Hello,

We sell home goods online and want to add a spray mopping robot: a small cordless machine that wanders over tiles, laminate and vinyl, wipes dry or with a fine mist, and turns away from walls and furniture by itself. Buyers are people in small flats who want one button and no app. We expect 100,000 a year.

It should pass under furniture, so please stay within 280 x 280 mm and 75 mm high, and under 900 g with an empty tank. It should travel at 0.15 m/s or more, run for two hours with the spray on, and hold at least 60 ml of water. It charges at 5 V from any USB-C cable (socket mouth 8.34 x 2.56 mm).

Every unit travels by parcel, and returns eat our margin. The packed robot must survive a drop of 0.8 m, and the battery needs UN 38.3 papers. At home, somebody will lean on the middle of the lid with a hand (100 N) and shove the charging plug home (50 N). Water spilt while filling must stay away from the electrics. With similar goods, most complaints were about sprays that clogged and pads that were awkward to wash, so the owner must be able to take off the pad and get at the spray without tools.

We want to sell at about 39 US dollars, which means no more than 11 dollars ex works, packed.

We understand that you have your own toolroom and moulding hall, and regular suppliers for sheet metal, die castings, turned parts, springs, rubber, electronics assembly, textiles, extrusions and packaging, so we leave the means to you.

Kind regards,
Product manager, home care

---

**One motor that has to find its own way out**

The email asks for a robot that leaves walls by itself, at 11 dollars. The usual answer is two gearmotors, a bumper with switches and a controller that steers. That buys a second motor and gear train, and a moving bumper that a parcel drop can break. I take one motor and let the mechanism react to the wall. The price is that the robot wanders and follows no plan, which the email accepts.

Two wheels sit on a round turret that can turn endlessly under the body. A central vertical shaft drives their axle through a 10-tooth pinion and an 18-tooth crown gear. In free travel the tyres' grip holds the turret straight. At a wall the shaft's torque swivels the turret until the wheels point somewhere free. A motor inside the turret would need slip rings, so it stays in the body and no wire crosses the turret.

The height limit then places the motor. The wheels are 35 mm across. A 280-size motor standing over them, with its 30.8 mm can and 10 mm of shaft, reaches 75.8 mm before any wall is added. Lying on its flat side it is 18.3 mm high, and the body closes at 65 mm. A 10:36 crown stage turns the drive to vertical, and spur stages of 12:32 and 12:38 follow. With the axle's 10:18 the ratio is 54.7. At 6,000 rpm loaded the wheels turn at 110 rpm, or 0.20 m/s.

Now the torque. The pad and its carrier weigh 1.4 N dry and 2.3 N with 90 g of water in them. I estimate up to 1.9 N of drag when wet, so the axle needs 1.9 x 17.5 = 33 mN m. The motor gives 1.6 mN m for good; over four stages at 90% each, that is 1.6 x 54.7 x 0.656 = 57 mN m. The controller's current limit caps the motor at 2.3 mN m, which spares the teeth.

With both wheels fast on the axle the turret would swivel only while one tyre skids: 3 N at a grip of 0.5, 74 mm from the tyre that rolls, resist with 111 mN m. The shaft turns 4.8 times as fast as the turret and needs 111 / 4.8 = 23 of its 2.3 x 30.4 x 0.73 = 51, but 46 on a floor with twice the grip. With one wheel free, the robot would only circle. So one wheel is fast and the other is driven through a slip clutch. A spring presses it with 19 N on a nylon flange. The two rubbing faces have mean radii of 5 and 2.6 mm, so at a friction of 0.15 the clutch slips at 19 x 7.6 x 0.15 = 22 mN m, and at 0.21, dry, at about 30.

The shaft's reaction loads the slip wheel more than its neighbour: it carries 63% of the drag. A wet pad therefore asks 1.9 x 0.63 x 17.5 = 21 mN m of the clutch. That is a thin margin, but a stiffer spring would ask more grip before the turret lets go. When blocked, the shaft's 197 rpm divide into turret and rolling wheel: 197 / (1 + 1.8 x 37 / 17.5) = 41 rpm of swivel.

**What carries the hand, and what carries the pad**

The turret's 9.9 mm neck turns in a flanged plastic bush in the gearbox base, on a greased steel shim, and a circlip retains it. This carries the body's 6 N easily. For a hand's 100 N I don't want to thicken the turret's deck and axle. Two rings under the gearbox base stand 1.2 mm above the tyres. Under a heavy load they land there, and the force goes through the wheels to the floor. The pad can rise 1.5 mm, so the tyres take the load first.

A pad screwed to the body would lift the wheels whenever the pile stood high. Instead its carrier floats, 2 mm down and 1.5 mm up, and presses on the floor mostly by its own weight. Four sprung tabs, cut out of the wall of the turret's well, hold it when the robot is lifted. Their barbs slope both ways, so a pull at the edge takes the carrier off; I expect 15 N. The chenille pad itself peels off hook tape for washing.

**Water below the mesh**

A pump with a nozzle needs a second motor and valves. A 16 mm piezo mesh disc makes mist with 1.2 W and no moving machinery, but it clogs. So I put it in a spray head that pulls out of the side wall by hand: a red slotted insert, a tray cemented behind it, and the disc in a silicone seat between them. The mesh and wick are then free to clean.

Water standing against the mesh would seep out all day. The tank is therefore wide and used only in its lowest part: about 40 x 138 mm inside, filled 12.8 mm deep, which gives 70 ml. The filler's tube dips to that level and traps the air above it, so the water stops 4 mm under the mesh. A soft wick, pressed on the disc by a 1 N spring, lifts it the rest. When the robot is turned over, the water lies below the mouth of the filler's tube.

**Making it for 11 dollars**

At 100,000 a year moulds pay for themselves, so nearly every structural piece is ABS, with walls of 1.5 to 2 mm, drawn straight where possible. The tank is PP, with its lid ultrasonically welded on a shear joint. Gears are moulded, acetal running on nylon; cut metal gears would cost more and these loads don't ask for them. The axle and drive shaft are stainless wire with headed collars, not turned bars. The axle's ends and the shaft's foot are drawn down, so that the knurls there pass through the bushes. Tyres are TPE, stretched over acetal hubs. Plug, boot, cap and disc seat are pressed silicone.

I buy the motor, disc, wick, bushes, clips, charging socket and a protected 18650 cell of 2,000 mAh. Buying the cell complete leaves its transport papers with its maker. One board carries charger, controller, drivers and button. Four leads with plugs of 2, 3, 4 and 5 ways can't be swapped, and slotted ribs grip them. The mist lead hangs in a loop, so the head can come out.

The turret and gearbox are built as one drive and screwed into the chassis from above with four screws. Tank, socket with its cap, board and cell follow, then the shell, which traps the cap's tether, with six screws from below. The spray head, filler plug and pad go on last. Two screws open the wheel plate when hair has to come out.

**Against the email**

- Size: met. The body is 250 x 250 x 65 mm, within 280 x 280 x 75, and the fringe of the pad reaches about as far.
- Mass: about 700 g by estimate, under 900; to be weighed.
- Speed: 0.20 m/s by calculation; to be tested with a wet pad and a nearly flat cell.
- Two hours with spray: met by calculation; to be tested. The cell lasts 7.4 Wh / 2.7 W = 2.7 h. Without a pause the disc could give 40 ml an hour, the top of my estimate, and 70 ml would last only 1.75 h. So the controller pulses it, on for three seconds in four: 40 x 0.75 = 30 ml an hour, which gives 70 / 30 = 2.3 h and a thinner mist.
- Water: met. 40 x 138 x 12.8 mm gives 70 ml, against 60.
- USB-C at 5 V: met for plugs that keep to the USB-C specification. Their grip is at most 12.35 x 6.5 mm and enters the 13.3 x 7.6 mm notch round the socket; a bulkier grip stops 1.8 mm short. The email asks for any cable, so this stays open: the notch must widen or the socket come forward.
- Turning away from walls: to be tested, on wet and slick floors above all.
- 100 N on the lid and 50 N on the plug: to be tested. The roof bends 1 mm onto the gearbox, whose rings pass the load to the tyres once neck, deck and axle have given 1.2 mm. What those bear until then has to be worked out. A slotted cradle holds the socket's flange.
- Parcel drop: to be tested. Foam holds motor and cell, but the turret hangs on a circlip in a groove only 0.2 mm deep. The packing isn't in the model yet: it must support the wheels, or the groove must be deeper.
- UN 38.3: to be confirmed with the cell's supplier.
- Spilt water: to be tested. A foam ring round the filler, a silicone boot over the button and a cap in the socket keep it out; the slot for the cap's tether is the place to watch.
- Pad and spray without tools: met in layout; both pull forces are to be tested.
- One button, no app: met. The only button steps through dry, wet and off.
- Price: not costed, so 11 dollars isn't shown. Parts, assembly, packing and the stair sensors must be priced before release. One motor, no bumper, moulded gears and wire shafts keep the cost down.

The weak spots are my own trades. The clutch has 1 mN m in hand with a wet pad, on an assumed friction and an estimated drag, so its hold isn't shown. Both must be measured, and the spring or the rubbing faces changed to suit. Dry, it needs a tyre grip of about 0.6 to slip; below that the wheel skids, and less torque is left to turn the turret. The R96 corners leave some 40 mm unwiped in a room's corner. There is no sensor for stairs, and the robot could fall on somebody: infrared sensors under the rim must stop the motor at an edge. Their view past the pad's fringe has to be worked out, and they add cost. Stored on the spray side, a full tank can seep through the mesh; the port needs a shut-off, unless the client agrees that owners empty the tank first. A loose socket cap could be lost, or swallowed by a child. It therefore hangs on a tether, which slides 9.5 mm out through a slot above the socket until a bead stops it behind the wall. The pull that this stands is to be tested.

**Stairs**

Safety at stairs is missed: the sensors are not yet in the model that follows. They hold up its release, as they change moulds.

design.py (build123d, millimetres) builds the pieces and their assembly, and ends with product, the parts list, where each made piece names the folder of its shop programs. Its other words: bodies: what moves as one, the first standing still; joins: how the copies of a body hold; joints: a tree, each at 0 in the pose drawn; holds_by: the pair that keeps a setting, or hand, or load; lifted: off the floor for this move; flexible: thin and springy; stops: copies that meet at the end of a range; couples: gears, screws, belts and cables; rolls: how it runs on the floor; cables: drawn only; order: each copy with the way it comes from, and how far; show: about six seconds of the product at work; along: threaded on before the wire is fixed; in_place: wound, tied or threaded where it sits; yearly: how many are made in a year; spec: the ratings, loads, sizes and flows of such a product; drives: what moves each axis; tools: tool points with their payload; tolerances: datums, sizes and fits that matter, by piece. Part 1 of 3:

FILE: design.py
"""Spray mopping robot. One motor drives a bump-and-go turret; a chenille pad wipes; a piezo disc makes the mist."""
import math
import random

from build123d import *
from build123d.topology import SkipClean



# Mouldings and screws
WALL, THIN = 2, 1.5
DRAFT, SKIN_DRAFT = 0.6, 1.5
SCREW_D, SCREW_L, SCREW_HEAD, SCREW_HEAD_H = 2.6, 8, 4.9, 2.16  # pan-head screw for plastics
BOSS_D, PILOT_D, PILOT_L, CLEAR_D = 5.5, 2.1, 8, 2.9

# Body
WIDTH, CORNER = 250, 96
HEIGHT, SHOULDER = 65, 14  # flat top
FLOOR_Z, RIM_Z, SEAM_Z, STEP = 16, 18.5, 20.5, 4.5
DECK_Z, ROOF_Z = FLOOR_Z + WALL, HEIGHT - WALL
LIP_H, LIP_PLAY = 3, 0.2  # lap joint
POSTS = [(x, y) for x in (-76, 76) for y in (-84, 84)] + [(0, -111), (0, 111)]
POST_Z, POST_BORE = 52, 5.8
WELL_R, WELL_OUT, WELL_LOW, WELL_TOP, WELL_DRAFT = 55.8, 57.9, 6.4, 36.9, 1
WELL_EDGE = 9
TAB_ANGLES = [side + turn for side in (90, 270) for turn in (-24, 24)]
TAB_W, TAB_R, TAB_T, TAB_SLOT = 11, 54.5, 1.4, 2
TAB_ROOT, TAB_BACK, WINDOW_ARC, WINDOW_R = 26, 57.95, 16, 60.5
BARB_R, BARB_Z = 58.8, 8.3  # its crest

# Red insert
INSERT_Y, INSERT_Z, INSERT_W, INSERT_H, INSERT_R = 36, 37.5, 53, 23, 2
INSERT_LEDGE, INSERT_SILL, INSERT_SUNK, INSERT_PROUD, INSERT_PLAY = 1.8, 1, 1, 0.3, 0.15  # it bears on a ledge at each end, and on a sill above and below
SLOT_L, SLOT_W, SLOT_PITCH, SLOT_ROWS = 14, 3.2, 16.3, 6.2
TRAY_DEPTH, TRAY_WALL, TRAY_PLAY, WINDOW_X = 1.5, 1.1, 0.1, 112  # the black tray behind the slots
HOOK_L, HOOK_W, HOOK_BARB, HOOK_NOSE = 10.7, 12, 0.6, 2.2

# Pad and carrier
RING_R, RING_BORE, RING_BEAD, RING_Z = 62.8, 59.1, 58.3, 5.5
PAD_W, PAD_CORNER, CLOTH_Z, CLOTH_T, BACKING_T = 237, 94, 7.9, 2.6, 1
PAD_HOLE = RING_R + 0.3
CARRIER_Z, CARRIER_T, CARRIER_INSET = CLOTH_Z + CLOTH_T + BACKING_T, 1.6, 2
PAD_DROP, PAD_RISE = 2, 1.5  # the carrier floats
CARRIER_TOP, BEAD_Z = FLOOR_Z - PAD_RISE, BARB_Z + PAD_DROP + BARB_R - RING_BEAD
FINGER_D, FINGER_LENGTHS, FINGER_AREA = 3, (7.6, 8.3, 9.2, 9.9, 10.6), 12.8
FRINGE_PITCH, FRINGE_ROWS = 3.7, [(2.4, 1.4), (6.3, 0.92), (9.9, 0.58)]  # each row's inset and splay
PILE_STRIPS, RING_NOTCH = 21, (4, 5, 0.4)
PATCH, PATCH_CORNER, PATCH_T, PATCH_R, PATCH_ANGLES = (50, 25), 3, 0.5, 100, (45, 135, 225, 315)
PEGS, PEG_D, PEG_TOP, GRIP_W = [(0, -78), (0, 78)], 4, 20.5, 30
PEG_SOCKET = (4.15, 5)  # long toward the well, which centres the carrier; the pegs keep it from turning

# Turret and wheels
TURRET_R, PLATE_Z, TURRET_TOP = 54.3, 9, 28.3
BAY_X, BAY_Y, BAY_R, HORN_X, HORN_Y = 22, 19, 4, 50, 14
SCOOP_R, SCOOP_Z = 6.9, 6.4
PLATE_SCREWS, SINK_D, SINK_Z = [(0, -21.5), (0, 21.5)], 6.8, 12.6
WHEEL_D, WHEEL_W, TRACK = 35, 20, 74
AXLE_Z = WHEEL_D / 2
HUB_D, HUB_RING, HUB_BOSS, HUB_FACE = 30, 12, 6.5, 9.8
TYRE_RIB, TYRE_STRETCH, WHEEL_PEG_R, WHEEL_PEG_D = 1, 0.025, 9, 2.5
PRESS, LIGHT_PRESS, RUN = 0.08, 0.03, 0.2  # interference in tough plastics and in ABS, and play of moulded bores
AXLE_D, SHAFT_D, JOURNAL_PLAY = 4, 3, 0.05  # the bores of their bushes
AXLE_ENDS, AXLE_STEP, END_D, AXLE_COLLAR, AXLE_FLOAT, WASHER_T = (-51.8, 50), 30, 2.8, (5.5, 1.5), 0.3, 0.5
CLUTCH_POCKET, CLUTCH_FLOOR, CLUTCH_CAP = 7.4, 2, (10.2, 12.8)  # from the slip wheel's middle
CLUTCH_SPRING_D, CLUTCH_WIRE, CLUTCH_FREE, CLUTCH_COILS = 6.4, 0.8, 12.3, 5  # 4.1 N/mm, 19 N as fitted
CLUTCH_SPRING_L = CLUTCH_CAP[0] - CLUTCH_FLOOR - WASHER_T
CLIP_GROOVE, CLIP_D, CLIP_T, CLIP_SLOT = 2.3, 6, 0.6, 0.65  # DIN 6799
AXLE_BUSH, NECK_BUSH = (AXLE_D, 5.5, 4, 9.5, 0.75), (10, 12, 10, 18, 1)  # bore, seat, length, flange and its thickness
WASHER_X = BAY_X + AXLE_BUSH[4]
HUB_END = TRACK / 2 - WASHER_X - WASHER_T - AXLE_FLOAT
CLIP_X = -TRACK / 2 - CLUTCH_CAP[1]
DECK_RIBS = (8, 9.2, 22.5, 13)  # x and y of the ribs round the neck, and how far down each pair reaches
NECK_D, NECK_BORE, NECK_TOP, NECK_FLOAT = 9.9, 7, 41, 0.3
SHAFT_BUSH_D, SHAFT_BUSH_L, SHAFT_BUSH_Z = 4.5, 3, (27.8, 47.5)  # in the neck and in the gearbox lid
COLLAR_Z = SHAFT_BUSH_Z[0] + SHAFT_BUSH_L
BUSH_Z = TURRET_TOP + WASHER_T + NECK_BUSH[4]
CIRCLIP_Z = BUSH_Z + NECK_BUSH[2] - NECK_BUSH[4] + NECK_FLOAT
CIRCLIP_GROOVE, CIRCLIP_T, CIRCLIP_SLOT = 9.5, 1, 1.1  # DIN 471; the groove is sunk by as much as the neck is under size

# Gears, 54.7 : 1 from motor to wheels; the teeth grow with the torque
CROWN_MODULE, SPUR_MODULE, AXLE_MODULE, SHIFT, BACKLASH, PRESSURE = 0.5, 0.6, 0.7, 0.3, 0.12, 20
MOTOR_TEETH, CROWN_TEETH, PINION_TEETH, MIDDLE_TEETH, OUTPUT_TEETH, SHAFT_TEETH, AXLE_TEETH = 10, 36, 12, 32, 38, 10, 18
RATIO = CROWN_TEETH / MOTOR_TEETH * MIDDLE_TEETH * OUTPUT_TEETH / PINION_TEETH**2 * AXLE_TEETH / SHAFT_TEETH
CROWN_FACE, AXLE_FACE, CROWN_DISC, AXLE_CROWN_L = (8.8, 10.3), (6.2, 7.4), 1.3, 9
GEAR_W, GEAR_GAP, OUTPUT_Z, GEAR_HUB, END_PLAY = 3, 0.4, 40, 4, 0.15
GATE_ROOM = 0.4  # over the middle gear's hub, which carries its gate's vestige
MIDDLE_Z = OUTPUT_Z + GEAR_W + GEAR_GAP
CROWN_Z = MIDDLE_Z + GEAR_W + GEAR_GAP
CROWN_HUB, STEADY_GAP = (39.7, 52), 0.1
MIDDLE_ANGLE, CROWN_ANGLE = -45, 210
PIN_D, PIN_L, PIN_Z = 2, 20, 35
SHAFT_Z, SHAFT_L, SHAFT_END_D, SHAFT_COLLAR, PINION_L, PINION_FLOOR, OUTPUT_SEAT = 22.6, 30, 2.7, (5, 1), 4, 1, 6


def polar(r, angle, centre=(0, 0)):
    return centre[0] + r * math.cos(math.radians(angle)), centre[1] + r * math.sin(math.radians(angle))


def crown_depth(module, pinion_teeth):
    """From a pinion's axis to the roots of the crown gear that it drives."""
    return module * (pinion_teeth / 2 + SHIFT + 1.25)


def lean(height, draft=DRAFT):
    return abs(height) * math.tan(math.radians(draft))


MIDDLE_AT = polar(SPUR_MODULE * (PINION_TEETH + OUTPUT_TEETH) / 2, MIDDLE_ANGLE)
CROWN_AT = polar(SPUR_MODULE * (PINION_TEETH + MIDDLE_TEETH) / 2, CROWN_ANGLE, MIDDLE_AT)
AXLE_CROWN_X = crown_depth(AXLE_MODULE, SHAFT_TEETH)

# Motor (280 can) and gearbox
MOTOR_D, MOTOR_FLATS, MOTOR_L, MOTOR_CAP, MOTOR_TABS, MOTOR_TAB_Y = 24.2, 18.3, 30.8, 6, 3.5, 8
MOTOR_SHAFT, MOTOR_SHAFT_L, MOTOR_BOSS, MOTOR_BOSS_H, MOTOR_PINION_L = 2, 10, 8, 2, 5.5
MOTOR_PINION_BORE = MOTOR_SHAFT - 0.06
MOTOR_X, MOTOR_Y, MOTOR_Z = CROWN_AT[0] - 16.5, CROWN_AT[1], CROWN_Z + CROWN_DISC + crown_depth(CROWN_MODULE, MOTOR_TEETH)
CAP_T, CAP_R, CAP_LIP, CAP_RIB_H = 1.8, 59.3, 3, 10
CAP_Z = WELL_TOP + CAP_T
CAP_ANGLES, CAP_SCREW_R = (45, 135, 225, 315), 63.5
STOP_RINGS, STOP_GAP, GUSSET_R, GUSSET_Z = (30, 44), 1.2, 25, 32
GEAR_ROOM = (MOTOR_X + 1.7, 22, -30, 13)  # x from, x to, y from, y to
MOTOR_ROOM = (MOTOR_X - MOTOR_L - 0.2, MOTOR_X + 0.15, MOTOR_Y - 12.35, MOTOR_Y + 12.35)
GEAR_ROOF, MOTOR_ROOF = MOTOR_Z + 4.5, MOTOR_Z + MOTOR_FLATS / 2
LID_SCREWS = [(-34, MOTOR_ROOM[2] - 6, 90), (-34, MOTOR_ROOM[3] + 6, 270), (GEAR_ROOM[1] + 6, -8, 180)]  # and the way to the wall
LID_GUIDES = [(GEAR_ROOM[1], -22, 180), (GEAR_ROOM[0], 7, 0), (15, GEAR_ROOM[2], 90), (15, GEAR_ROOM[3], 270)]  # and the way from the wall
MOTOR_FOAM, CELL_FOAM, FOAM_CORNER = (24, 14, 5), (40, 12, 4), 2

# Tank and atomiser
TANK, TANK_Z, TANK_TOP, TANK_R = (60.5, 104, -71, 71), DECK_Z, 56.3, 5
TANK_X, WATER_Z = (TANK[0] + TANK[1]) / 2, 32.3  # 70 ml; the level stays 4 mm under the mesh
TANK_SCREWS, EAR_Z = [(90, TANK[2] - 5.5), (90, TANK[3] + 5.5)], TANK_TOP - WALL
WELD_SHEAR, WELD_DEPTH, WELD_LEAD = 0.25, 1.2, 0.8
FILLER_AT, FILLER_D, TETHER_L, PLUG_HEAD, ANCHOR_D = (TANK_X, 4), 14, 22, 23, 3
DISH_T, FILLER_SEAL_D, FILLER_SEAL_T = 1.8, 27, 5
FILLER_SEAL_BORE = FILLER_D + 2 * THIN - 0.4
SEAT_X, SEAT_D, SEAT_T, SEAT_BORES, SEAT_SQUEEZE = 119, 18.8, 3, (9, 13.4), 0.3  # bores behind and before the disc
SEAT_PADS, SLEEVE_X, SLEEVE_WALL, LEAD_R, LEAD_PITCH = (14.2, SLOT_ROWS), 113.5, 1.2, 7.6, 2.2
DISC_D, DISC_T, DISC_X = 16, 0.6, SEAT_X + SEAT_T / 2
PORT_X, PORT_D, PORT_BORE, PORT_FLOOR = 117.8, 12, 9.2, TANK[1] + 0.3
WICK_D, WICK_REACH, WICK_BEND = 6, 18, 12
TUBE_D, TUBE_FLANGE, TUBE_FLANGE_L, TUBE_L, TUBE_X = 7.5, 8.9, 3, 16, 116.8
KEY_W, KEY_R, KEYWAY_L = 1.6, 5.1, 7
SPRING_D, SPRING_WIRE, SPRING_L, SPRING_FREE, SPRING_COILS = 8.8, 0.55, TUBE_X - TUBE_FLANGE_L - PORT_FLOOR, 12.3, 4
DRIP_TRAY, DRIP_AT, DRIP_D = (TANK[1] + 0.5, 6, 62), (110, 22), 5  # the tray's x, and its y from and to

# Cell, board, button and charging socket
CELL_AT, CELL_D, CELL_L, CELL_BAY, CELL_RIBS = (-86, 0, 36), 18.6, 69, (19, 70), (-20, 20)
BOARD_AT, BOARD, BOARD_CORNER, BOARD_Z, BOARD_T = (0, -84), (60, 35), 2, 47, 1.6
BOARD_TOP = BOARD_Z + BOARD_T
BOARD_SCREWS, BOARD_RESTS = [(-25.5, 13), (25.5, -13)], [(0, 15), (0, -15), (-28, -15.5), (28, 15.5)]
PH_PITCH, PH_H, PH_PLUG_H = 2, 6, 8  # JST PH
HEADERS = {"charge": (-23.3, -11, 4), "cell": (-23, 1, 3), "motor": (-12, 12.5, 2), "mist": (22, 12.5, 5)}  # x, y, ways: no plug fits another's header
LEAD_PINS = {"charge": (0, 3), "cell": (0, 1, 2), "motor": (0, 1), "mist": (0, 4)}
SWITCH_H, SWITCH_BODY, SWITCH_HEAD, SWITCH_LEGS, SWITCH_TRAVEL = 7.3, 3.5, 2.4, (6.5, 4.5), 0.25
BUTTON_D, BUTTON_Z, BUTTON_TOP = 10, 59, 63.9
BOOT_D, BOOT_HOLE, BOOT_BORE, BOOT_T, BOOT_SKIN, BOOT_SQUEEZE = 18, 14, 11.4, 1, 0.8, 0.2
LAMP_AT, PIPE_D, PIPE_Z, PIPE_COLLAR = (0, -13), 3, 50.5, 59
SOCKET_X, SOCKET, SOCKET_FLANGE_X, SOCKET_FLANGE = -123.2, (13, 13, 7.5), -118, (1.5, 17)
SOCKET_Z, SOCKET_TOP, SOCKET_RIBS = SEAM_Z + SOCKET[2] / 2, SEAM_Z + SOCKET[2] + 0.1, (-4, 4)
SOCKET_TETHER, SOCKET_BEAD = (4, 1.2, 10), (6.2, 2.5, 2)  # width, thickness and length; they lie over the socket, between the shell's ribs
USB_C = (8.34, 2.56)
WIRE_D, WIRE_SLOT = 1.2, 1.05
WIRE_CLIPS = {"charge": (-100, -40, 26, 25), "cell": (-66, -60, 26, 50), "mist": (86, -42, 59.6, -55), "motor": (-28, -46, 49, 75)}  # x, y, z, turn


# ---------------------------------------------------------------- features that many mouldings share
def plan(inset=0, width=WIDTH, corner=CORNER):
    """The rounded square of the body or the pad, drawn in by inset."""
    with BuildSketch(mode=Mode.PRIVATE) as outline:
        RectangleRounded(width - 2 * inset, width - 2 * inset, corner - inset)
    return outline.sketch


def patch(at, length, width, radius=0, turn=0):
    with BuildSketch(mode=Mode.PRIVATE) as outline:
        with Locations(at):
            RectangleRounded(length, width, radius, rotation=turn) if radius else Rectangle(length, width, rotation=turn)
    return outline.sketch


def room(limits, grow=0, radius=0):
    x0, x1, y0, y1 = limits
    return patch(((x0 + x1) / 2, (y0 + y1) / 2), x1 - x0 + 2 * grow, y1 - y0 + 2 * grow, radius)


def draw(outline, z0, z1, mode=Mode.ADD, draft=DRAFT):
    """Stands the outline at z0 and draws it to z1, narrowing by the draft."""
    face = outline.face().moved(Pos(0, 0, z0))
    return extrude(face if (face.normal_at().Z > 0) == (z1 > z0) else -face, abs(z1 - z0), taper=draft, mode=mode)


def rib(at, length, thick, z0, z1, turn=0, mode=Mode.ADD):
    """A rib from its root at z0 to its crest at z1, where it has the sizes given."""
    return draw(patch(at, length + 2 * lean(z1 - z0), thick + 2 * lean(z1 - z0), turn=turn), z0, z1, mode)


def post(at, d, z0, z1, mode=Mode.ADD, draft=DRAFT):
    """A round boss or cored hole from z0 to z1, where it is d across."""
    with Locations(Plane((*at, z0), z_dir=(0, 0, z1 - z0))):
        if draft:
            return Cone(d / 2 + lean(z1 - z0, draft), d / 2, abs(z1 - z0), align=(Align.CENTER, Align.CENTER, Align.MIN), mode=mode)
        return Cylinder(d / 2, abs(z1 - z0), align=(Align.CENTER, Align.CENTER, Align.MIN), mode=mode)


def bore(at, d, z0, z1, lead=0.0):
    """A straight hole from its mouth at z0, with a lead-in."""
    post(at, d, z0, z1, Mode.SUBTRACT, 0)
    if lead:
        post(at, d, z0, z0 + math.copysign(lead, z1 - z0), Mode.SUBTRACT, 45)


def screw_boss(at, z0, z1, depth=PILOT_L):
    way = math.copysign(1, z1 - z0)
    post(at, BOSS_D, z0, z1)
    post(at, PILOT_D - 2 * lean(depth), z1, z1 - way * depth, Mode.SUBTRACT)
    post(at, PILOT_D - 0.1, z1, z1 - way * 0.35, Mode.SUBTRACT, 45)


def turned(profile, mode=Mode.ADD, start=0, arc=360):
    """Revolves (radius, z) corners about Z."""
    with BuildSketch(Plane.XZ.rotated((0, 0, start)), mode=Mode.PRIVATE) as section:
        with BuildLine():
            Polyline(*profile, close=True)
        make_face()
    return revolve(section.sketch, Axis.Z, arc, mode=mode)


def rod(start, way, d, length, mode=Mode.ADD):
    with Locations(Plane(start, z_dir=way)):
        return Cylinder(d / 2, length, align=(Align.CENTER, Align.CENTER, Align.MIN), mode=mode)


def on_board(at):
    return BOARD_AT[0] + at[0], BOARD_AT[1] + at[1]


def wire_clip(name, z0):
    """A rib whose slot pinches the wires of one lead, one above the other."""
    x, y, z, turn = WIRE_CLIPS[name]
    half = len(LEAD_PINS[name]) * (WIRE_D + 0.15) / 2
    rib((x, y), 7, 1.2, z0, z + half + 1.5, turn)
    rib((x, y), WIRE_SLOT, 4, z + half + 1.5, z - half - 0.2, turn, Mode.SUBTRACT)


def skin(inset, mode):
    """The solid within the shell's outside, drawn in by inset."""
    with BuildPart(mode=Mode.PRIVATE) as solid:
        draw(plan(inset), SEAM_Z, HEIGHT - inset, draft=SKIN_DRAFT)
        fillet(solid.edges().group_by(Axis.Z)[-1], SHOULDER - inset)
    return add(solid.part, mode=mode)


def wall_x(y, inset=0):
    """Where the +X wall stands at y, at the insert's height."""
    straight = WIDTH / 2 - CORNER
    return straight + math.sqrt((CORNER - inset - lean(INSERT_Z - SEAM_Z, SKIN_DRAFT)) ** 2 - max(y - straight, 0) ** 2)


def insert_prism(inset, mode, sill=None, draft=0):
    """The insert's outline across the +X wall, drawn in by inset, or by sill above and below."""
    outline = patch((INSERT_Y, INSERT_Z), INSERT_W - 2 * inset, INSERT_H - 2 * (sill or inset), max(INSERT_R - inset, 0.5))
    return extrude(Plane.YZ.offset(WINDOW_X) * outline, WIDTH / 2 - WINDOW_X + 2, dir=(1, 0, 0), taper=draft, mode=mode)


def window(inset, mode, draft=0):
    """The opening behind the insert, drawn in by inset."""
    return insert_prism(INSERT_LEDGE + inset, mode, INSERT_SILL + inset, draft)


def hook_places():
    """For each end of the insert: its side, the y of the window's edge, and the x behind which the barb catches."""
    return [(side, y := INSERT_Y + side * (INSERT_W / 2 - INSERT_LEDGE), wall_x(y, INSERT_SUNK) - HOOK_L) for side in (-1, 1)]


# ---------------------------------------------------------------- body
def make_shell():
    tether_at = (FILLER_AT[0], FILLER_AT[1] + TETHER_L)
    dish_at = (FILLER_AT[0], FILLER_AT[1] + TETHER_L / 2 - 2)
    with BuildPart() as hollow:
        skin(WALL, Mode.ADD)
        for side, y, x in hook_places():  # ribs that the spray head's hooks catch behind
            rib((x + HOOK_L, y + side * 0.7), 2 * HOOK_L, 1, HEIGHT, INSERT_Z - HOOK_W / 2 - 1, mode=Mode.SUBTRACT)
        for y in SOCKET_RIBS:  # ribs that hold the charging socket down over its whole length
            rib((SOCKET_X, y), 2 * SOCKET[0] - 1, 1, HEIGHT, SOCKET_TOP, mode=Mode.SUBTRACT)
    with BuildPart() as seat:
        insert_prism(-INSERT_PLAY, Mode.ADD)
        skin(INSERT_SUNK, Mode.SUBTRACT)
    with BuildPart() as shell:
        skin(0, Mode.ADD)
        add(hollow.part, mode=Mode.SUBTRACT)
        add(seat.part, mode=Mode.SUBTRACT)
        window(0, Mode.SUBTRACT)
        for at in POSTS:
            screw_boss(at, ROOF_Z + 1, POST_Z, ROOF_Z - POST_Z - 0.5)
        # filler dish
        dish = (PLUG_HEAD + 2, PLUG_HEAD + TETHER_L - 2)
        draw(patch(dish_at, dish[0] + 3.6, dish[1] + 3.6, dish[0] / 2 + 1.3), ROOF_Z, ROOF_Z - DISH_T, draft=3)
        draw(patch(dish_at, *dish, dish[0] / 2 - 0.5), HEIGHT, ROOF_Z, Mode.SUBTRACT, 3)
        bore(FILLER_AT, FILLER_D + 2 * THIN + 1.4, ROOF_Z, ROOF_Z - WALL)
        bore(tether_at, ANCHOR_D - 0.3, ROOF_Z, ROOF_Z - WALL)
        # seat of the button's boot, and lamp boss
        post(BOARD_AT, BOOT_D + 2 * WALL, ROOF_Z, ROOF_Z - BOOT_T, draft=30)
        post(BOARD_AT, BOOT_D + 0.3, HEIGHT, HEIGHT - BOOT_T, Mode.SUBTRACT, 3)
        bore(BOARD_AT, BOOT_HOLE, HEIGHT - BOOT_T, ROOF_Z - BOOT_T, 0.3)
        post(on_board(LAMP_AT), PIPE_D + 2.6, ROOF_Z, PIPE_COLLAR)
        bore(on_board(LAMP_AT), PIPE_D + 0.1, PIPE_COLLAR, HEIGHT, 0.3)
        # ribs that press on the cell's foam
        for y in (-15, 0, 15):
            rib((CELL_AT[0], y), CELL_FOAM[1] + 2, 1, ROOF_Z, CELL_AT[2] + CELL_D / 2 + 0.7 * CELL_FOAM[2])
        # notch for the charging socket
        socket_notch(SEAM_Z, SOCKET_TOP)
        rib((-WIDTH / 2, 0), 2 * STEP, SOCKET_TETHER[0] + 0.4, SEAM_Z, SOCKET_TOP + SOCKET_TETHER[1] + 0.2, mode=Mode.SUBTRACT)  # slot for the cap's tether
    return shell.part


def well_outside(z):
    return WELL_OUT + math.copysign(lean(z - FLOOR_Z, WELL_DRAFT), FLOOR_Z - z)


def well_bore():
    post((0, 0), 2 * (WELL_R + lean(TAB_ROOT - WELL_LOW, WELL_DRAFT)), WELL_TOP, TAB_ROOT, Mode.SUBTRACT)
    post((0, 0), 2 * WELL_R, TAB_ROOT, WELL_LOW, Mode.SUBTRACT, WELL_DRAFT)


def tab_slots(angle, mode):
    """The two slots that free a tab from the well's wall."""
    for side in (-1, 1):
        rib(polar(side * (TAB_W + TAB_SLOT) / 2, angle + 90, polar(WELL_R + 0.8, angle)), 6.4, TAB_SLOT, WELL_LOW, TAB_ROOT, angle, mode)


def socket_notch(z0, z1, mode=Mode.SUBTRACT):
    return rib((-WIDTH / 2, 0), 2 * STEP, SOCKET[1] + 0.3, z0, z1, mode=mode)


def socket_cradle():
    """Two cheeks, slotted over their full height for the socket's flange, and two ribs under it."""
    top, front, back = SOCKET_TOP - 0.5, WALL + LIP_PLAY + 0.8 - WIDTH / 2, SOCKET_X + SOCKET[0]
    flange = (SOCKET_FLANGE_X + SOCKET_FLANGE[0] / 2, 0)
    with BuildPart(mode=Mode.PRIVATE) as cradle:
        rib(((front + back) / 2, 0), back - front, SOCKET[1] + 2 * THIN, DECK_Z, top)
        rib(flange, SOCKET_FLANGE[0] + 2 * THIN, SOCKET_FLANGE[1] + 2 * THIN, DECK_Z, top)
        rib(((front + back) / 2, 0), 2 * SOCKET[0], SOCKET[1] + 0.2, top, DECK_Z, mode=Mode.SUBTRACT)
        rib(flange, SOCKET_FLANGE[0] + 0.2, SOCKET_FLANGE[1] + 0.2, top, DECK_Z, mode=Mode.SUBTRACT)
        for y in SOCKET_RIBS:
            rib(((front + back) / 2 + 0.5, y), back - front - 1, 1.1, DECK_Z, SEAM_Z)
        rib((-WIDTH / 2, 0), 2 * STEP + WALL, 2 * SOCKET_FLANGE[1], DECK_Z, SEAM_Z - 1, mode=Mode.SUBTRACT)  # keeps the rim's step free
    return add(cradle.part)


def make_chassis():
    lug = WELL_LOW + TAB_T
    with BuildPart() as chassis:
        # floor, stepped rim and lip
        draw(plan(STEP), RIM_Z, FLOOR_Z, draft=5)
        fillet(chassis.edges().group_by(Axis.Z)[0], 1)
        draw(plan(), SEAM_Z, RIM_Z, draft=SKIN_DRAFT)
        fillet(chassis.faces().filter_by(Plane.XY).filter_by_position(Axis.Z, RIM_Z - 0.01, RIM_Z + 0.01)[0].outer_wire().edges(), 1.2)
        draw(plan(WALL + LIP_PLAY), SEAM_Z, SEAM_Z + LIP_H, draft=5)
        draw(plan(WALL + LIP_PLAY + 1.4), SEAM_Z + LIP_H, SEAM_Z, Mode.SUBTRACT, SKIN_DRAFT)
        draw(plan(STEP + WALL), SEAM_Z, DECK_Z, Mode.SUBTRACT, 5)
        # the turret's well, with a splash wall round each tab's window
        for angle in TAB_ANGLES:
            rib(polar(WELL_OUT + 1.5, angle), 6.8, TAB_W + 9.6, DECK_Z, TAB_ROOT + 1.5, angle)
            rib(polar(WELL_OUT, angle), 7.2, TAB_W + 7, TAB_ROOT + 1.5, DECK_Z, angle, Mode.SUBTRACT)
        post((0, 0), 2 * well_outside(WELL_TOP), FLOOR_Z, WELL_TOP, draft=WELL_DRAFT)
        post((0, 0), 2 * (WELL_OUT - lean(FLOOR_Z - WELL_LOW, WELL_DRAFT)), FLOOR_Z, WELL_LOW, draft=WELL_DRAFT)
        for angle in CAP_ANGLES:
            rib(polar(WELL_OUT + 1.5, angle), 5, 1, DECK_Z, WELL_TOP - CAP_LIP - 1, angle)
        well_bore()
        # four sprung tabs keep the pad carrier on. Their barbs slope both ways: each gives 0.5 mm under 4 N, so that a pull of 15 N at the carrier's edge takes it off.
        # The wheel plate passes between the lugs
        for angle, following in zip(TAB_ANGLES, [*TAB_ANGLES[1:], TAB_ANGLES[0] + 360]):
            turned([(WELL_R + 1, FLOOR_Z), (WELL_R + 1, lug), (TAB_R, lug), (TAB_R, WELL_LOW), (WELL_OUT, WELL_LOW), (BARB_R, BARB_Z - 0.3), (BARB_R, BARB_Z), (TAB_BACK + 0.1, BARB_Z + BARB_R - TAB_BACK - 0.1), (TAB_BACK, FLOOR_Z)],
                   start=angle - 6.5, arc=13)
            turned([(TAB_R, WELL_LOW), (BARB_R, WELL_LOW), (BARB_R, WELL_EDGE), (TAB_R, WELL_EDGE)], Mode.SUBTRACT, angle + 6.5, following - angle - 13)
            turned([(TAB_BACK, FLOOR_Z), (WINDOW_R, FLOOR_Z), (WINDOW_R, DECK_Z), (TAB_BACK, DECK_Z)], Mode.SUBTRACT, angle - WINDOW_ARC / 2, WINDOW_ARC)
            tab_slots(angle, Mode.SUBTRACT)
        # hollow posts for the shell's screws
        for at in POSTS:
            post(at, POST_BORE + 2.8, DECK_Z, POST_Z)
            post(at, POST_BORE, FLOOR_Z, POST_Z - WALL, Mode.SUBTRACT)
            bore(at, CLEAR_D, POST_Z, POST_Z - WALL)
        # bosses for gearbox, board and tank, cored from below
        for at, top in [(polar(CAP_SCREW_R, a), WELL_TOP) for a in CAP_ANGLES] + [(on_board(p), BOARD_Z) for p in BOARD_SCREWS]:
            screw_boss(at, DECK_Z, top)
            post(at, 3, FLOOR_Z, top - PILOT_L - THIN, Mode.SUBTRACT)
        for at in TANK_SCREWS:
            post(at, BOSS_D + WALL, DECK_Z, EAR_Z - PILOT_L)
            screw_boss(at, EAR_Z - PILOT_L, EAR_Z)
            post(at, BOSS_D - 0.8, FLOOR_Z, EAR_Z - PILOT_L - THIN, Mode.SUBTRACT)
        for at in BOARD_RESTS:
            for turn in (0, 90):
                rib(on_board(at), 4, 1, DECK_Z, BOARD_Z, turn)
        for y in (TANK[2] - 0.5, TANK[3] + 0.5):  # with the drip tray's rib, these place the tank
            rib((TANK[0] + 14, y), 12, 1.1, DECK_Z, SEAM_Z)
        # cell cradle
        for y in CELL_RIBS:
            rib((CELL_AT[0], y), CELL_BAY[0] + 5, 1.2, DECK_Z, CELL_AT[2])
            rod((CELL_AT[0], y - 2, CELL_AT[2] + (CELL_BAY[0] - CELL_D) / 2), (0, 1, 0), CELL_BAY[0], 4, Mode.SUBTRACT)
        for side in (-1, 1):
            rib((CELL_AT[0], side * (CELL_BAY[1] / 2 + 0.7)), 14, 1.2, DECK_Z, CELL_AT[2] - 3)
            for x in (-4.5, 4.5):
                rib((CELL_AT[0] + x, side * (CELL_BAY[1] / 2 + 4.7)), 1.1, 8, DECK_Z, CELL_AT[2] - 4)
        # slot for the charging socket
        socket_notch(SEAM_Z + LIP_H, SEAM_Z)
        socket_cradle()
        # slotted ribs that grip the leads
        for name in ("charge", "cell"):
            wire_clip(name, DECK_Z)
        # drip tray under the atomiser, with its drain to the pad, and blind sockets in which the carrier's pegs slide
        x, *ends = DRIP_TRAY
        rib((x, sum(ends) / 2), 1.1, ends[1] - ends[0] + 1.1, DECK_Z, SEAM_Z)
        for y in ends:
            rim = wall_x(y, STEP + 0.6)
            rib(((x + rim) / 2, y), rim - x, 1.1, DECK_Z, SEAM_Z)
        bore(DRIP_AT, DRIP_D, DECK_Z, FLOOR_Z, 0.5)
        for at in PEGS:
            rib(at, PEG_SOCKET[0] + 2.6, PEG_SOCKET[1] + 2.6, DECK_Z, PEG_TOP + PAD_RISE + WALL)
            rib(at, *PEG_SOCKET, FLOOR_Z, PEG_TOP + PAD_RISE + 0.5, mode=Mode.SUBTRACT)
            draw(patch(at, PEG_SOCKET[0] + 1.2, PEG_SOCKET[1] + 1.2), FLOOR_Z, FLOOR_Z + 0.7, Mode.SUBTRACT, 45)
    return chassis.part


def make_spray_insert():
    """With the tray behind it, and the mist disc between them, it is the spray head: a fingernail in an end slot pulls it out with 10 N, and frees mesh and wick."""
    with BuildPart() as plate:
        insert_prism(0, Mode.ADD)
        skin(INSERT_SUNK, Mode.SUBTRACT)
    with BuildPart() as tongues:  # place the tray
        with BuildSketch(Plane.YZ.offset(WINDOW_X)):
            with Locations((INSERT_Y, INSERT_Z)):
                with GridLocations(2 * SLOT_PITCH, INSERT_H - 2 * (INSERT_SILL + TRAY_PLAY + TRAY_WALL) - 1.3, 2, 2):
                    Rectangle(SLOT_L, 1)
        extrude(amount=WIDTH / 2 - WINDOW_X)
        skin(INSERT_SUNK + 1, Mode.SUBTRACT)
    with BuildPart() as insert:
        add([plate.part, tongues.part])
        with BuildSketch(Plane.YZ.offset(SEAT_X + SEAT_T - SEAT_SQUEEZE)):  # pads on the bars press the disc's seat
            with Locations((INSERT_Y, INSERT_Z)):
                with GridLocations(*SEAT_PADS, 2, 2):
                    Rectangle(2.2, 1.2)
        extrude(amount=STEP)
        skin(-INSERT_PROUD, Mode.INTERSECT)
        with BuildSketch(Plane.YZ.offset(WINDOW_X)):
            with Locations((INSERT_Y, INSERT_Z)):
                with GridLocations(SLOT_PITCH, SLOT_ROWS, 3, 3):
                    SlotOverall(SLOT_L, SLOT_W)
        extrude(amount=WIDTH / 2, mode=Mode.SUBTRACT)
    return insert.part


def hook_width(x, mode):
    """The width of the hook that catches at x, which tapers to its tip."""
    return extrude(Plane.YZ.offset(x + HOOK_L) * patch((INSERT_Y, INSERT_Z), 2 * INSERT_W, HOOK_W), HOOK_L + HOOK_NOSE, dir=(-1, 0, 0), taper=1, mode=mode)


def make_disc_retainer():
    """The tray is cemented to the insert all round, and shuts the slots off from the inside of the body: what mist the bars catch runs out again by the lowest row."""
    hooks, hole, pocket = [], PORT_D / 2 + SLEEVE_WALL + 0.3, SEAT_D / 2 - 0.2
    for side, y, x in hook_places():  # the barbs slope both ways
        face = lambda at, inward=0: (at, y - side * (TRAY_PLAY + (at - WINDOW_X) * lean(1) + inward))
        root, crest = x + HOOK_L - TRAY_DEPTH, y + side * HOOK_BARB
        with BuildPart() as hook:
            with BuildSketch(Plane.XY.offset(INSERT_Z)):
                with BuildLine():
                    Polyline(face(root), face(x + 0.2), (x - 0.5, crest), (x - 0.8, crest), face(x - HOOK_NOSE, 0.2), face(x - HOOK_NOSE, 1), face(root, TRAY_WALL), close=True)
                make_face()
            extrude(amount=HOOK_W, both=True)
            hook_width(x, Mode.INTERSECT)
        hooks.append(hook.part)
    with BuildPart() as cup:
        rod((SEAT_X - TRAY_WALL, INSERT_Y, INSERT_Z), (1, 0, 0), SEAT_D + 1.5, 2 * STEP)
    with BuildPart() as hollow:
        window(TRAY_PLAY + TRAY_WALL, Mode.ADD)
        skin(INSERT_SUNK + TRAY_DEPTH, Mode.SUBTRACT)
        add(cup.part, mode=Mode.SUBTRACT)
    with BuildPart() as seat:
        turned([(0, SEAT_X - WALL), (hole, SEAT_X - WALL), (hole, SEAT_X), (pocket, SEAT_X), (pocket + lean(2 * STEP), SEAT_X + 2 * STEP), (0, SEAT_X + 2 * STEP)])
        draw(patch((0.2 - LEAD_R, 0), WALL, LEAD_PITCH + WALL, 0.9), SEAT_X, SEAT_X - WALL)  # way for the disc's leads
    with BuildPart() as retainer:
        window(TRAY_PLAY, Mode.ADD, DRAFT)
        skin(INSERT_SUNK + TRAY_DEPTH + TRAY_WALL, Mode.SUBTRACT)
        add([cup.part, *hooks])
        skin(INSERT_SUNK, Mode.INTERSECT)
        add([hollow.part, NOZZLE * seat.part], mode=Mode.SUBTRACT)
    return retainer.part


# ---------------------------------------------------------------- pad
def make_pad_carrier():
    """It floats on the well and two pegs, and lies on the floor under its own and the pad's weight, 1.4 N dry and 2.3 wet, however high the pile stands. The body rides on the wheels, and leans on it with 0.2 to 0.5 N."""
    top = CARRIER_Z + CARRIER_T
    pad = lambda inset: plan(CARRIER_INSET + inset, PAD_W, PAD_CORNER)
    with BuildPart() as carrier:
        draw(pad(0), CARRIER_Z, CARRIER_TOP, draft=SKIN_DRAFT)
        draw(pad(THIN), CARRIER_TOP, top, Mode.SUBTRACT, SKIN_DRAFT)
        for side in (-1, 1):  # gaps in the rim for the fingertips
            draw(patch((0, side * (PAD_W / 2 - CARRIER_INSET)), GRIP_W, 2 * STEP), CARRIER_TOP, top, Mode.SUBTRACT, 30)
        for angle in range(15, 360, 30):  # ribs
            rib(polar(89, angle), 54, 1, top, CARRIER_TOP, angle)
        turned([(85.5, top), (86.7, top), (86.6, CARRIER_TOP), (85.6, CARRIER_TOP)])
        bore((0, 0), 2 * RING_BORE, CARRIER_Z, CARRIER_TOP)
        turned([(RING_BORE + 0.5, RING_Z), (RING_R - 0.6, RING_Z), (RING_R - 0.1, RING_Z + 0.5), (RING_R, CARRIER_Z), (RING_R, top), (RING_BEAD + THIN + 0.1, top), (RING_BEAD + THIN, CARRIER_TOP),
                (RING_BEAD + 0.55, CARRIER_TOP), (RING_BEAD + 0.05, CARRIER_TOP - 1), (RING_BEAD, BEAD_Z), (RING_BORE - 0.05, BEAD_Z + RING_BEAD - RING_BORE + 0.05), (RING_BORE, RING_Z + 0.5)])
        turned([(RING_BORE + 1.25, RING_Z + THIN), (RING_R - 1.35, RING_Z + THIN), (RING_R - 1.2, CARRIER_TOP), (RING_BORE + 1.1, CARRIER_TOP)], Mode.SUBTRACT)  # cores the ring out
        draw(patch((0, -(RING_R + RING_BORE) / 2), *RING_NOTCH[:2]), RING_Z, RING_Z + RING_NOTCH[2], Mode.SUBTRACT, 30)  # index notch
        for at in PEGS:
            post(at, PEG_D - 0.1, top, PEG_TOP - 0.5)
            post(at, PEG_D - 1.1, PEG_TOP - 0.5, PEG_TOP, draft=45)
            post(at, PEG_D - 2.2, CARRIER_Z, PEG_TOP - THIN, Mode.SUBTRACT)
        for at in (DRIP_AT, (-DRIP_AT[0], -DRIP_AT[1])):  # lead drips into the pad, either way round
            post(at, DRIP_D + 2.4, top, CARRIER_TOP)
            bore(at, DRIP_D, CARRIER_TOP, CARRIER_Z)
        for angle in PATCH_ANGLES:
            draw(patch(polar(PATCH_R, angle), PATCH[0] + 1, PATCH[1] + 1, PATCH_CORNER + 0.5, angle + 90), CARRIER_Z, CARRIER_Z + PATCH_T, Mode.SUBTRACT, 5)
    return carrier.part


def make_hook_patch():
    with BuildPart() as tape:
        with BuildSketch():
            RectangleRounded(*PATCH, PATCH_CORNER)
        extrude(amount=PATCH_T)
    return tape.part


def make_pad_backing():
    with BuildPart() as backing:
        with BuildSketch():
            RectangleRounded(PAD_W, PAD_W, PAD_CORNER)
            Circle(PAD_HOLE, mode=Mode.SUBTRACT)
        extrude(amount=BACKING_T)
    return backing.part


def pile_roots():
    """Where each chenille finger is rooted and how it lies: a fringe round the edge, a row round the ring, and a field that lies in waves and splays outward."""
    straight = PAD_W / 2 - PAD_CORNER
    outward = lambda x, y: Vector(math.copysign(max(abs(x) - straight, 0), x), math.copysign(max(abs(y) - straight, 0), y))
    for inset, splay in FRINGE_ROWS:
        rim = plan(inset, PAD_W, PAD_CORNER).wire()
        count = int(rim.length / FRINGE_PITCH)
        for x, y, _ in rim.positions([k / count for k in range(count)]):
            yield x, y, outward(x, y).normalized() * splay
    count = int(2 * math.pi * RING_R / FRINGE_PITCH)
    for k in range(count):
        x, y = polar(PAD_HOLE + FINGER_D / 2 + 0.2, 360 * k / count)
        yield x, y, Vector(x, y).normalized() * -0.05
    for k in range(int(math.pi * (PAD_W * 0.6) ** 2 / FINGER_AREA), 0, -1):
        radius = math.sqrt(k * FINGER_AREA / math.pi)
        x, y = polar(radius, k * 137.508)
        edge, ring = PAD_CORNER - outward(x, y).length, radius - RING_R
        if ring > 4.5 and edge > 12.3:
            wave = Vector(math.sin(y / 7 + math.sin(x / 17)), math.sin(x / 8 + math.sin(y / 13))) * 0.24 * min(ring / 12, edge / 25, 1)
            yield x, y, wave + outward(x, y).normalized() * (0.12 + math.exp(-edge / 10))


def pile_fingers():
    """Root, direction and length of each finger, strayed a little and clear of its neighbours."""
    chance, z, tip = random.Random(1), CLOTH_Z + CLOTH_T / 2, FINGER_D / 2
    fingers, cells = [], {}
    for x, y, lie in pile_roots():
        near = [bead for i in (-1, 0, 1) for j in (-1, 0, 1) for bead in cells.get((x // 7 + i, y // 7 + j), [])]
        for attempt in range(60):
            way = (lie + Vector(chance.gauss(0, 0.1), chance.gauss(0, 0.1), -1) + lie * chance.gauss(0, 0.22)).normalized()
            length = chance.choice([n for n in FINGER_LENGTHS if (n - tip) * -way.Z + tip <= z])
            beads = [tuple(Vector(x, y, z) + way * (length - tip) * n / 7) for n in range(1, 8)]
            if way.Z < -0.53 and all(math.dist(p, q) > FINGER_D + 0.16 for q in near for p in beads) and all(math.hypot(*p[:2]) - tip > RING_R or p[2] + tip < RING_Z - 0.5 for p in beads):
                cells.setdefault((x // 7, y // 7), []).extend(beads)
                fingers.append(((x, y, z), way, length))
                break
    return fingers


def make_chenille_pile():
    shapes = {}
    for length in FINGER_LENGTHS:
        with BuildPart() as finger:
            r = FINGER_D / 2
            with BuildSketch(Plane.XZ):
                with BuildLine():
                    Polyline((0, length), (0, 0), (r, 0), (r, length - r))
                    RadiusArc((r, length - r), (0, length), -r)
                make_face()
            revolve(axis=Axis.Z)
        shapes[length] = finger.part.solid()
    with SkipClean(), BuildPart() as cloth:
        with BuildSketch(Plane.XY.offset(CLOTH_Z)):
            with GridLocations(0, PAD_W / PILE_STRIPS, 1, PILE_STRIPS):
                Rectangle(PAD_W + 2, PAD_W / PILE_STRIPS)
            RectangleRounded(PAD_W, PAD_W, PAD_CORNER, mode=Mode.INTERSECT)
            Circle(PAD_HOLE, mode=Mode.SUBTRACT)
        extrude(amount=CLOTH_T, clean=False)
        add([shapes[length].moved(Location(Plane(root, z_dir=way))) for root, way, length in pile_fingers()], clean=False)
    return cloth.part


# ---------------------------------------------------------------- turret
def make_wheel_plate():
    top = PLATE_Z + WALL
    with BuildPart() as plate:
        post((0, 0), 2 * TURRET_R - 2 * lean(WALL), top, PLATE_Z)
        chamfer(plate.edges().group_by(Axis.Z)[0], 0.4)
        with BuildPart() as domes:
            with Locations((-BAY_X, 0, SCOOP_Z), (BAY_X, 0, SCOOP_Z)):
                Sphere(SCOOP_R + 1.7)
            split(bisect_by=Plane.XY.offset(top))
            split(bisect_by=Plane.XY.offset(AXLE_Z - AXLE_BUSH[1] / 2), keep=Keep.BOTTOM)
        for side in (-1, 1):  # saddles hold the axle's bushes up in their slots
            rib((side * (BAY_X - 1.5), 0), 5, AXLE_BUSH[1] - 0.4, top, AXLE_Z - AXLE_BUSH[1] / 2)
        with Locations((-BAY_X, 0, SCOOP_Z), (BAY_X, 0, SCOOP_Z)):
            Sphere(SCOOP_R, mode=Mode.SUBTRACT)
        for side in (-1, 1):
            draw(patch((side * (BAY_X + HORN_X) / 2, 0), HORN_X - BAY_X, 2 * BAY_Y, BAY_R), PLATE_Z, AXLE_Z, Mode.SUBTRACT, 0)
            draw(patch((side * TURRET_R, 0), 20, 2 * HORN_Y), PLATE_Z, top, Mode.SUBTRACT, 0)
        for at in PLATE_SCREWS:
            post(at, SINK_D + 2.8, top, SINK_Z + WALL)
            post(at, SINK_D, PLATE_Z, SINK_Z, Mode.SUBTRACT)
            post(at, SINK_D, PLATE_Z, PLATE_Z + 0.3, Mode.SUBTRACT, 45)
            bore(at, CLEAR_D, SINK_Z, SINK_Z + WALL)
        # locating lips, and room for the crown gear
        lip = TURRET_R - THIN - 0.2
        for start in (40, 220):
            turned([(lip, top), (lip - 0.3, top + WALL), (lip - 1.3, top + WALL), (lip - 1.4, top)], start=start, arc=100)
        rod((AXLE_CROWN_X - 2.2, 0, AXLE_Z), (1, 0, 0), 2 * AXLE_FACE[1] + 0.7, 4.6, Mode.SUBTRACT)
    return plate.part


def axle_slots(mode):
    """Arches over the plate's scoops, and slots for the axle's bushes."""
    r, mouth = AXLE_BUSH[1] / 2, AXLE_BUSH[1] / 2 + lean(AXLE_Z - PLATE_Z)
    with BuildSketch(Plane.YZ, mode=Mode.PRIVATE) as slot:
        with BuildLine():
            Polyline((-r, AXLE_Z), (-mouth, PLATE_Z), (mouth, PLATE_Z), (r, AXLE_Z))
            ThreePointArc((r, AXLE_Z), (0, AXLE_Z + r), (-r, AXLE_Z))
        make_face()
    extrude(slot.sketch, BAY_X + 1, both=True, mode=mode)
    rod((-BAY_X - 1, 0, SCOOP_Z), (1, 0, 0), 2 * (SCOOP_R + 1.9), 2 * BAY_X + 2, mode)


def make_turret_housing():
    low, deck = PLATE_Z + WALL, TURRET_TOP - THIN
    with BuildPart() as inside:
        post((0, 0), 2 * (TURRET_R - THIN - lean(deck - low)), low, deck)
        for side in (-1, 1):
            rib((side * (BAY_X + 20), 0), 40 + 2 * THIN, 2 * (BAY_Y + THIN), deck, low, mode=Mode.SUBTRACT)
            rib((side * (BAY_X - 1), 0), 4.2, AXLE_BUSH[1] + 3, deck, low, mode=Mode.SUBTRACT)
            # ribs carry the neck's load to the wheel bays
            rib((side * DECK_RIBS[0], 0), 1.3, 2 * DECK_RIBS[1], deck, DECK_RIBS[2], mode=Mode.SUBTRACT)
            rib((0, side * DECK_RIBS[1]), 2 * BAY_X, 1.3, deck, DECK_RIBS[3], mode=Mode.SUBTRACT)
    with BuildPart() as housing:
        post((0, 0), 2 * (TURRET_R - lean(TURRET_TOP - low)), low, TURRET_TOP)
        for side in (-1, 1):
            grow = 2 * lean(TURRET_TOP - low)
            draw(patch((side * (BAY_X + 20), 0), 40 + grow, 2 * BAY_Y + grow, 2), TURRET_TOP, low, Mode.SUBTRACT)
        add(inside.part, mode=Mode.SUBTRACT)
        axle_slots(Mode.SUBTRACT)
        for at in PLATE_SCREWS:
            screw_boss(at, deck, SINK_Z + WALL, deck - SINK_Z - WALL - 1)
        # hollow neck, with a DIN 471 groove and the seat of the drive shaft's bush
        neck, groove = NECK_D / 2, CIRCLIP_Z + CIRCLIP_T
        turned([(0, TURRET_TOP), (neck, TURRET_TOP), (neck, groove - CIRCLIP_SLOT), (CIRCLIP_GROOVE / 2, groove - CIRCLIP_SLOT), (CIRCLIP_GROOVE / 2, groove), (neck, groove),
                (neck, NECK_TOP - 0.4), (neck - 0.3, NECK_TOP), (0, NECK_TOP)])
        post((0, 0), NECK_BORE - 0.2, NECK_TOP, COLLAR_Z - 0.3, Mode.SUBTRACT)
        bore((0, 0), SHAFT_BUSH_D - LIGHT_PRESS, COLLAR_Z - 0.3, SHAFT_BUSH_Z[0], 0.3)
        bore((0, 0), SHAFT_D + 0.6, SHAFT_BUSH_Z[0], deck)
    return housing.part


def hub_steps(end):
    return [(HUB_RING / 2 + 0.3, HUB_FACE), (HUB_RING / 2 - 0.3, HUB_FACE + 1.2), (HUB_BOSS / 2 + 0.2, HUB_FACE + 1.2), (HUB_BOSS / 2, end - 0.4), (HUB_BOSS / 2 - 0.4, end), (0, end)]


def axle_seat(mouth, end):
    """Passes over the journal, stops on the axle's shoulder, and grips the knurl beyond it."""
    shoulder = TRACK / 2 - AXLE_STEP
    bore((0, 0), AXLE_D, mouth, shoulder, 0.3)
    bore((0, 0), END_D - PRESS, shoulder, end, 0.15)


def wheel_half(tube_d, middle):
    """A wheel is two of these, pegged together."""
    r, web = HUB_D / 2, HUB_FACE - THIN
    turned([(0, 0), (tube_d / 2 - 0.2, 0), (tube_d / 2, web), (r - 2.1, web), (r - 2, 0), (r - TYRE_RIB, 0), (r - TYRE_RIB, TYRE_RIB), (r, TYRE_RIB), (r, HUB_FACE - 0.5), (r - 0.5, HUB_FACE), *middle])
    post((WHEEL_PEG_R, 0), WHEEL_PEG_D + 0.8, web, 0)
    post((WHEEL_PEG_R, 0), WHEEL_PEG_D, 0, -3, draft=0)
    post((-WHEEL_PEG_R, 0), WHEEL_PEG_D + 2.4, web, 0)
    bore((-WHEEL_PEG_R, 0), WHEEL_PEG_D - PRESS, 0, web - 1, 0.3)


def make_drive_wheel_half():
    with BuildPart() as half:
        wheel_half(HUB_BOSS, hub_steps(HUB_END))
        axle_seat(HUB_END, 0)
    return half.part

def make_slip_wheel_half():
    with BuildPart() as half:
        wheel_half(CLUTCH_POCKET + 2.8, [(0, HUB_FACE)])
        post((0, 0), CLUTCH_POCKET, HUB_FACE, CLUTCH_FLOOR, Mode.SUBTRACT)  # for the clutch
        bore((0, 0), END_D + RUN, CLUTCH_FLOOR, 0, 0.2)
    return half.part


def make_clutch_flange():
    """Fast on the axle, as the slip wheel's inner hub; the spring presses the wheel on its face. The crown gear's thrust holds its end on the washer, so the axle's float lies at the other wheel."""
    end = CLUTCH_FLOOR + 0.8
    with BuildPart() as flange:
        turned([(0, end), (HUB_BOSS / 2 - 0.1, end), (HUB_BOSS / 2 + 0.05, HUB_FACE), *hub_steps(HUB_END + AXLE_FLOAT)])
        axle_seat(HUB_END + AXLE_FLOAT, end)
    return flange.part


def make_clutch_cap():
    """Seats the spring, and keeps hair out of its pocket."""
    low, high = CLUTCH_CAP
    with BuildPart() as cap:
        turned([(0, low), (HUB_RING / 2 + 0.3, low), (HUB_RING / 2 - 0.3, low + 1.2), (HUB_BOSS / 2 + 0.2, low + 1.2), (HUB_BOSS / 2 - 0.2, high), (0, high)])
        bore((0, 0), END_D + RUN, low, high, 0.3)
    return cap.part


def coil_spring(outside, wire, length):
    with BuildPart() as spring:
        with BuildSketch():
            Circle(outside / 2)
            Circle(outside / 2 - wire, mode=Mode.SUBTRACT)
        extrude(amount=length)
    return spring.part


def make_clutch_spring():
    return coil_spring(CLUTCH_SPRING_D, CLUTCH_WIRE, CLUTCH_SPRING_L)


def make_tyre():
    bed, half = HUB_D / 2 * (1 - TYRE_STRETCH), WHEEL_W / 2  # as moulded: it is stretched over the hub
    with BuildPart() as tyre:
        turned([(WHEEL_D / 2, -half), (WHEEL_D / 2, half), (bed, half), (bed, TYRE_RIB), (bed - TYRE_RIB, TYRE_RIB), (bed - TYRE_RIB, -TYRE_RIB), (bed, -TYRE_RIB), (bed, -half)])
        fillet(tyre.edges().filter_by(GeomType.CIRCLE).group_by(SortBy.RADIUS)[-1], 1)
    return tyre.part


def pointed(d, z, way):
    """Corners of a shaft's chamfered end, from its axis outward."""
    return [(0, z), (d / 2 - 0.3, z), (d / 2, z + way * 0.3)]


def step(d0, d1, z):
    return [(d0 / 2, z), (d1 / 2, z)]


# Both are wire with a headed collar; the axle's ends and the shaft's lower end are drawn down, so that the knurls there pass through the bushes
AXLE_JOURNAL, SHAFT_JOURNAL = AXLE_D - JOURNAL_PLAY, SHAFT_D - JOURNAL_PLAY
AXLE_PROFILE = [*pointed(END_D, AXLE_ENDS[0], 1), *step(END_D, AXLE_JOURNAL, -AXLE_STEP), *step(AXLE_JOURNAL, AXLE_COLLAR[0], AXLE_CROWN_X - AXLE_COLLAR[1]),
                *step(AXLE_COLLAR[0], AXLE_JOURNAL, AXLE_CROWN_X), *step(AXLE_JOURNAL, END_D, AXLE_STEP), *pointed(END_D, AXLE_ENDS[1], -1)[::-1]]
SHAFT_PROFILE = [*pointed(SHAFT_END_D, SHAFT_Z, 1), (SHAFT_END_D / 2, SHAFT_Z + PINION_L), (SHAFT_JOURNAL / 2, SHAFT_Z + PINION_L + 0.3), *step(SHAFT_JOURNAL, SHAFT_COLLAR[0], COLLAR_Z),
                 *step(SHAFT_COLLAR[0], SHAFT_JOURNAL, COLLAR_Z + SHAFT_COLLAR[1]), *pointed(SHAFT_JOURNAL, SHAFT_Z + SHAFT_L, -1)[::-1]]
AXLE_GROOVE = (CLIP_X - CLIP_T, CLIP_X - CLIP_T + CLIP_SLOT)


def make_axle():
    a, b = AXLE_GROOVE
    with BuildPart() as axle:
        turned(AXLE_PROFILE)
        turned([(CLIP_GROOVE / 2, a), (END_D, a), (END_D, b), (CLIP_GROOVE / 2, b)], Mode.SUBTRACT)
    return axle.part


def make_drive_shaft():
    with BuildPart() as spindle:
        turned(SHAFT_PROFILE)
    return spindle.part


# ---------------------------------------------------------------- gears
def half_tooth(module, teeth, shift, radius):
    """Half the angle, in radians, that an involute tooth takes up at that radius."""
    involute = lambda a: math.tan(a) - a
    angle = math.radians(PRESSURE)
    base = module * teeth / 2 * math.cos(angle)
    return (math.pi / 2 + 2 * shift * math.tan(angle) - BACKLASH / 2 / module) / teeth + involute(angle) - involute(math.acos(min(base / radius, 1)))


def spur(module, teeth, shift, z0, z1):
    pitch = module * teeth / 2
    root, tip = pitch + module * (shift - 1.25), pitch + module * (shift + (0.9 if shift > 0 else 1))
    start = max(pitch * math.cos(math.radians(PRESSURE)), root + 0.1)
    at = lambda k, r, side: polar(r, 360 * k / teeth + side * math.degrees(half_tooth(module, teeth, shift, max(r, start))))
    with BuildSketch(Plane.XY.offset(z0), mode=Mode.PRIVATE) as outline:
        with BuildLine():
            for k in range(teeth):
                for side in (-1, 1):
                    Line(at(k, root, side), at(k, start, side))
                    ThreePointArc([at(k, r, side) for r in (start, (start + tip) / 2, tip)])
                Line(at(k, tip, -1), at(k, tip, 1))
                Line(at(k, root, 1), at(k + 1, root, -1))
        make_face()
    return extrude(outline.sketch, z1 - z0, dir=(0, 0, 1))


def crown(module, teeth, pinion_teeth, face, z):
    """Crown teeth on the plane z. At each radius a tooth is the rack that fits the pinion there."""
    depth, sections = crown_depth(module, pinion_teeth), []
    for r in (face[0], sum(face) / 2, face[1]):
        rolling = r * pinion_teeth / teeth
        slope = math.tan(math.acos(module * pinion_teeth / 2 * math.cos(math.radians(PRESSURE)) / rolling))
        half = rolling * (math.pi / pinion_teeth - half_tooth(module, pinion_teeth, SHIFT, rolling)) - BACKLASH * module
        foot = half + (depth - rolling) * slope
        widest = min(foot, math.pi * r / teeth - 0.17)
        high = min(2.1 * module, (foot - 0.11) / slope)
        knee = max((foot - widest) / slope, 0.05)
        corners = [(widest, -0.3), (foot - knee * slope, knee), (foot - high * slope, high)]
        sections.append(Wire.make_polygon([(r, y, z + h) for y, h in corners] + [(r, -y, z + h) for y, h in corners[::-1]]))
    with PolarLocations(0, teeth):
        add(Solid.make_loft(sections, ruled=True))


def make_motor_pinion():
    with BuildPart() as pinion:
        spur(CROWN_MODULE, MOTOR_TEETH, SHIFT, MOTOR_SHAFT_L - MOTOR_PINION_L, MOTOR_SHAFT_L)
        bore((0, 0), MOTOR_PINION_BORE, MOTOR_SHAFT_L - MOTOR_PINION_L, MOTOR_SHAFT_L, 0.2)
    return pinion.part


def make_crown_gear():
    """Its weight and the teeth's thrust keep it down on its post; a long hub, and a steady under the motor's pinion, keep it from rocking out of mesh."""
    top = CROWN_Z + CROWN_DISC
    with BuildPart() as gear:
        spur(SPUR_MODULE, PINION_TEETH, SHIFT, MIDDLE_Z - 0.3, CROWN_Z)
        post((0, 0), 2 * CROWN_FACE[1] + 0.3, CROWN_Z, top, draft=0)
        crown(CROWN_MODULE, CROWN_TEETH, MOTOR_TEETH, CROWN_FACE, top)
        for end in CROWN_HUB:
            post((0, 0), GEAR_HUB + 0.4, CROWN_Z, end)
        bore((0, 0), PIN_D + RUN, *CROWN_HUB, 0.2)
    return gear.part


def web(outer, face, depth=-1.3):
    """Cores a gear's face out between hub and rim."""
    turned([(3, face), (3.1, face + depth), (outer - 0.2, face + depth), (outer, face)], Mode.SUBTRACT)


def make_middle_gear():
    with BuildPart() as gear:
        spur(SPUR_MODULE, PINION_TEETH, SHIFT, OUTPUT_Z - 0.3, MIDDLE_Z)
        spur(SPUR_MODULE, MIDDLE_TEETH, -SHIFT, MIDDLE_Z, MIDDLE_Z + GEAR_W)
        web(SPUR_MODULE * MIDDLE_TEETH / 2 - 2.6, MIDDLE_Z + GEAR_W)
        post((0, 0), GEAR_HUB, OUTPUT_Z - 0.6, MIDDLE_Z + GEAR_W + 0.3, draft=0)
        bore((0, 0), PIN_D + RUN, OUTPUT_Z - 0.6, MIDDLE_Z + GEAR_W + 0.3, 0.2)
    return gear.part


def make_output_gear():
    """Pressed down on the shaft's collar; its hollow side clears the neck and the circlip."""
    foot, top = COLLAR_Z + SHAFT_COLLAR[1], OUTPUT_Z + GEAR_W
    with BuildPart() as gear:
        spur(SPUR_MODULE, OUTPUT_TEETH, -SHIFT, OUTPUT_Z, top)
        web(SPUR_MODULE * OUTPUT_TEETH / 2 - 2.6, OUTPUT_Z, THIN)
        post((0, 0), NECK_BORE - 1.2, OUTPUT_Z, foot)
        post((0, 0), NECK_BORE - 1.2, top, SHAFT_BUSH_Z[1] - 0.5)  # keeps the lid's bush in its seat
        post((0, 0), SHAFT_D + 0.5, SHAFT_BUSH_Z[1] - 0.5, top, Mode.SUBTRACT)
        post((0, 0), SHAFT_D + 0.5, foot, top - OUTPUT_SEAT, Mode.SUBTRACT)
        bore((0, 0), SHAFT_JOURNAL - PRESS, top - OUTPUT_SEAT, top, 0.25)
    return gear.part
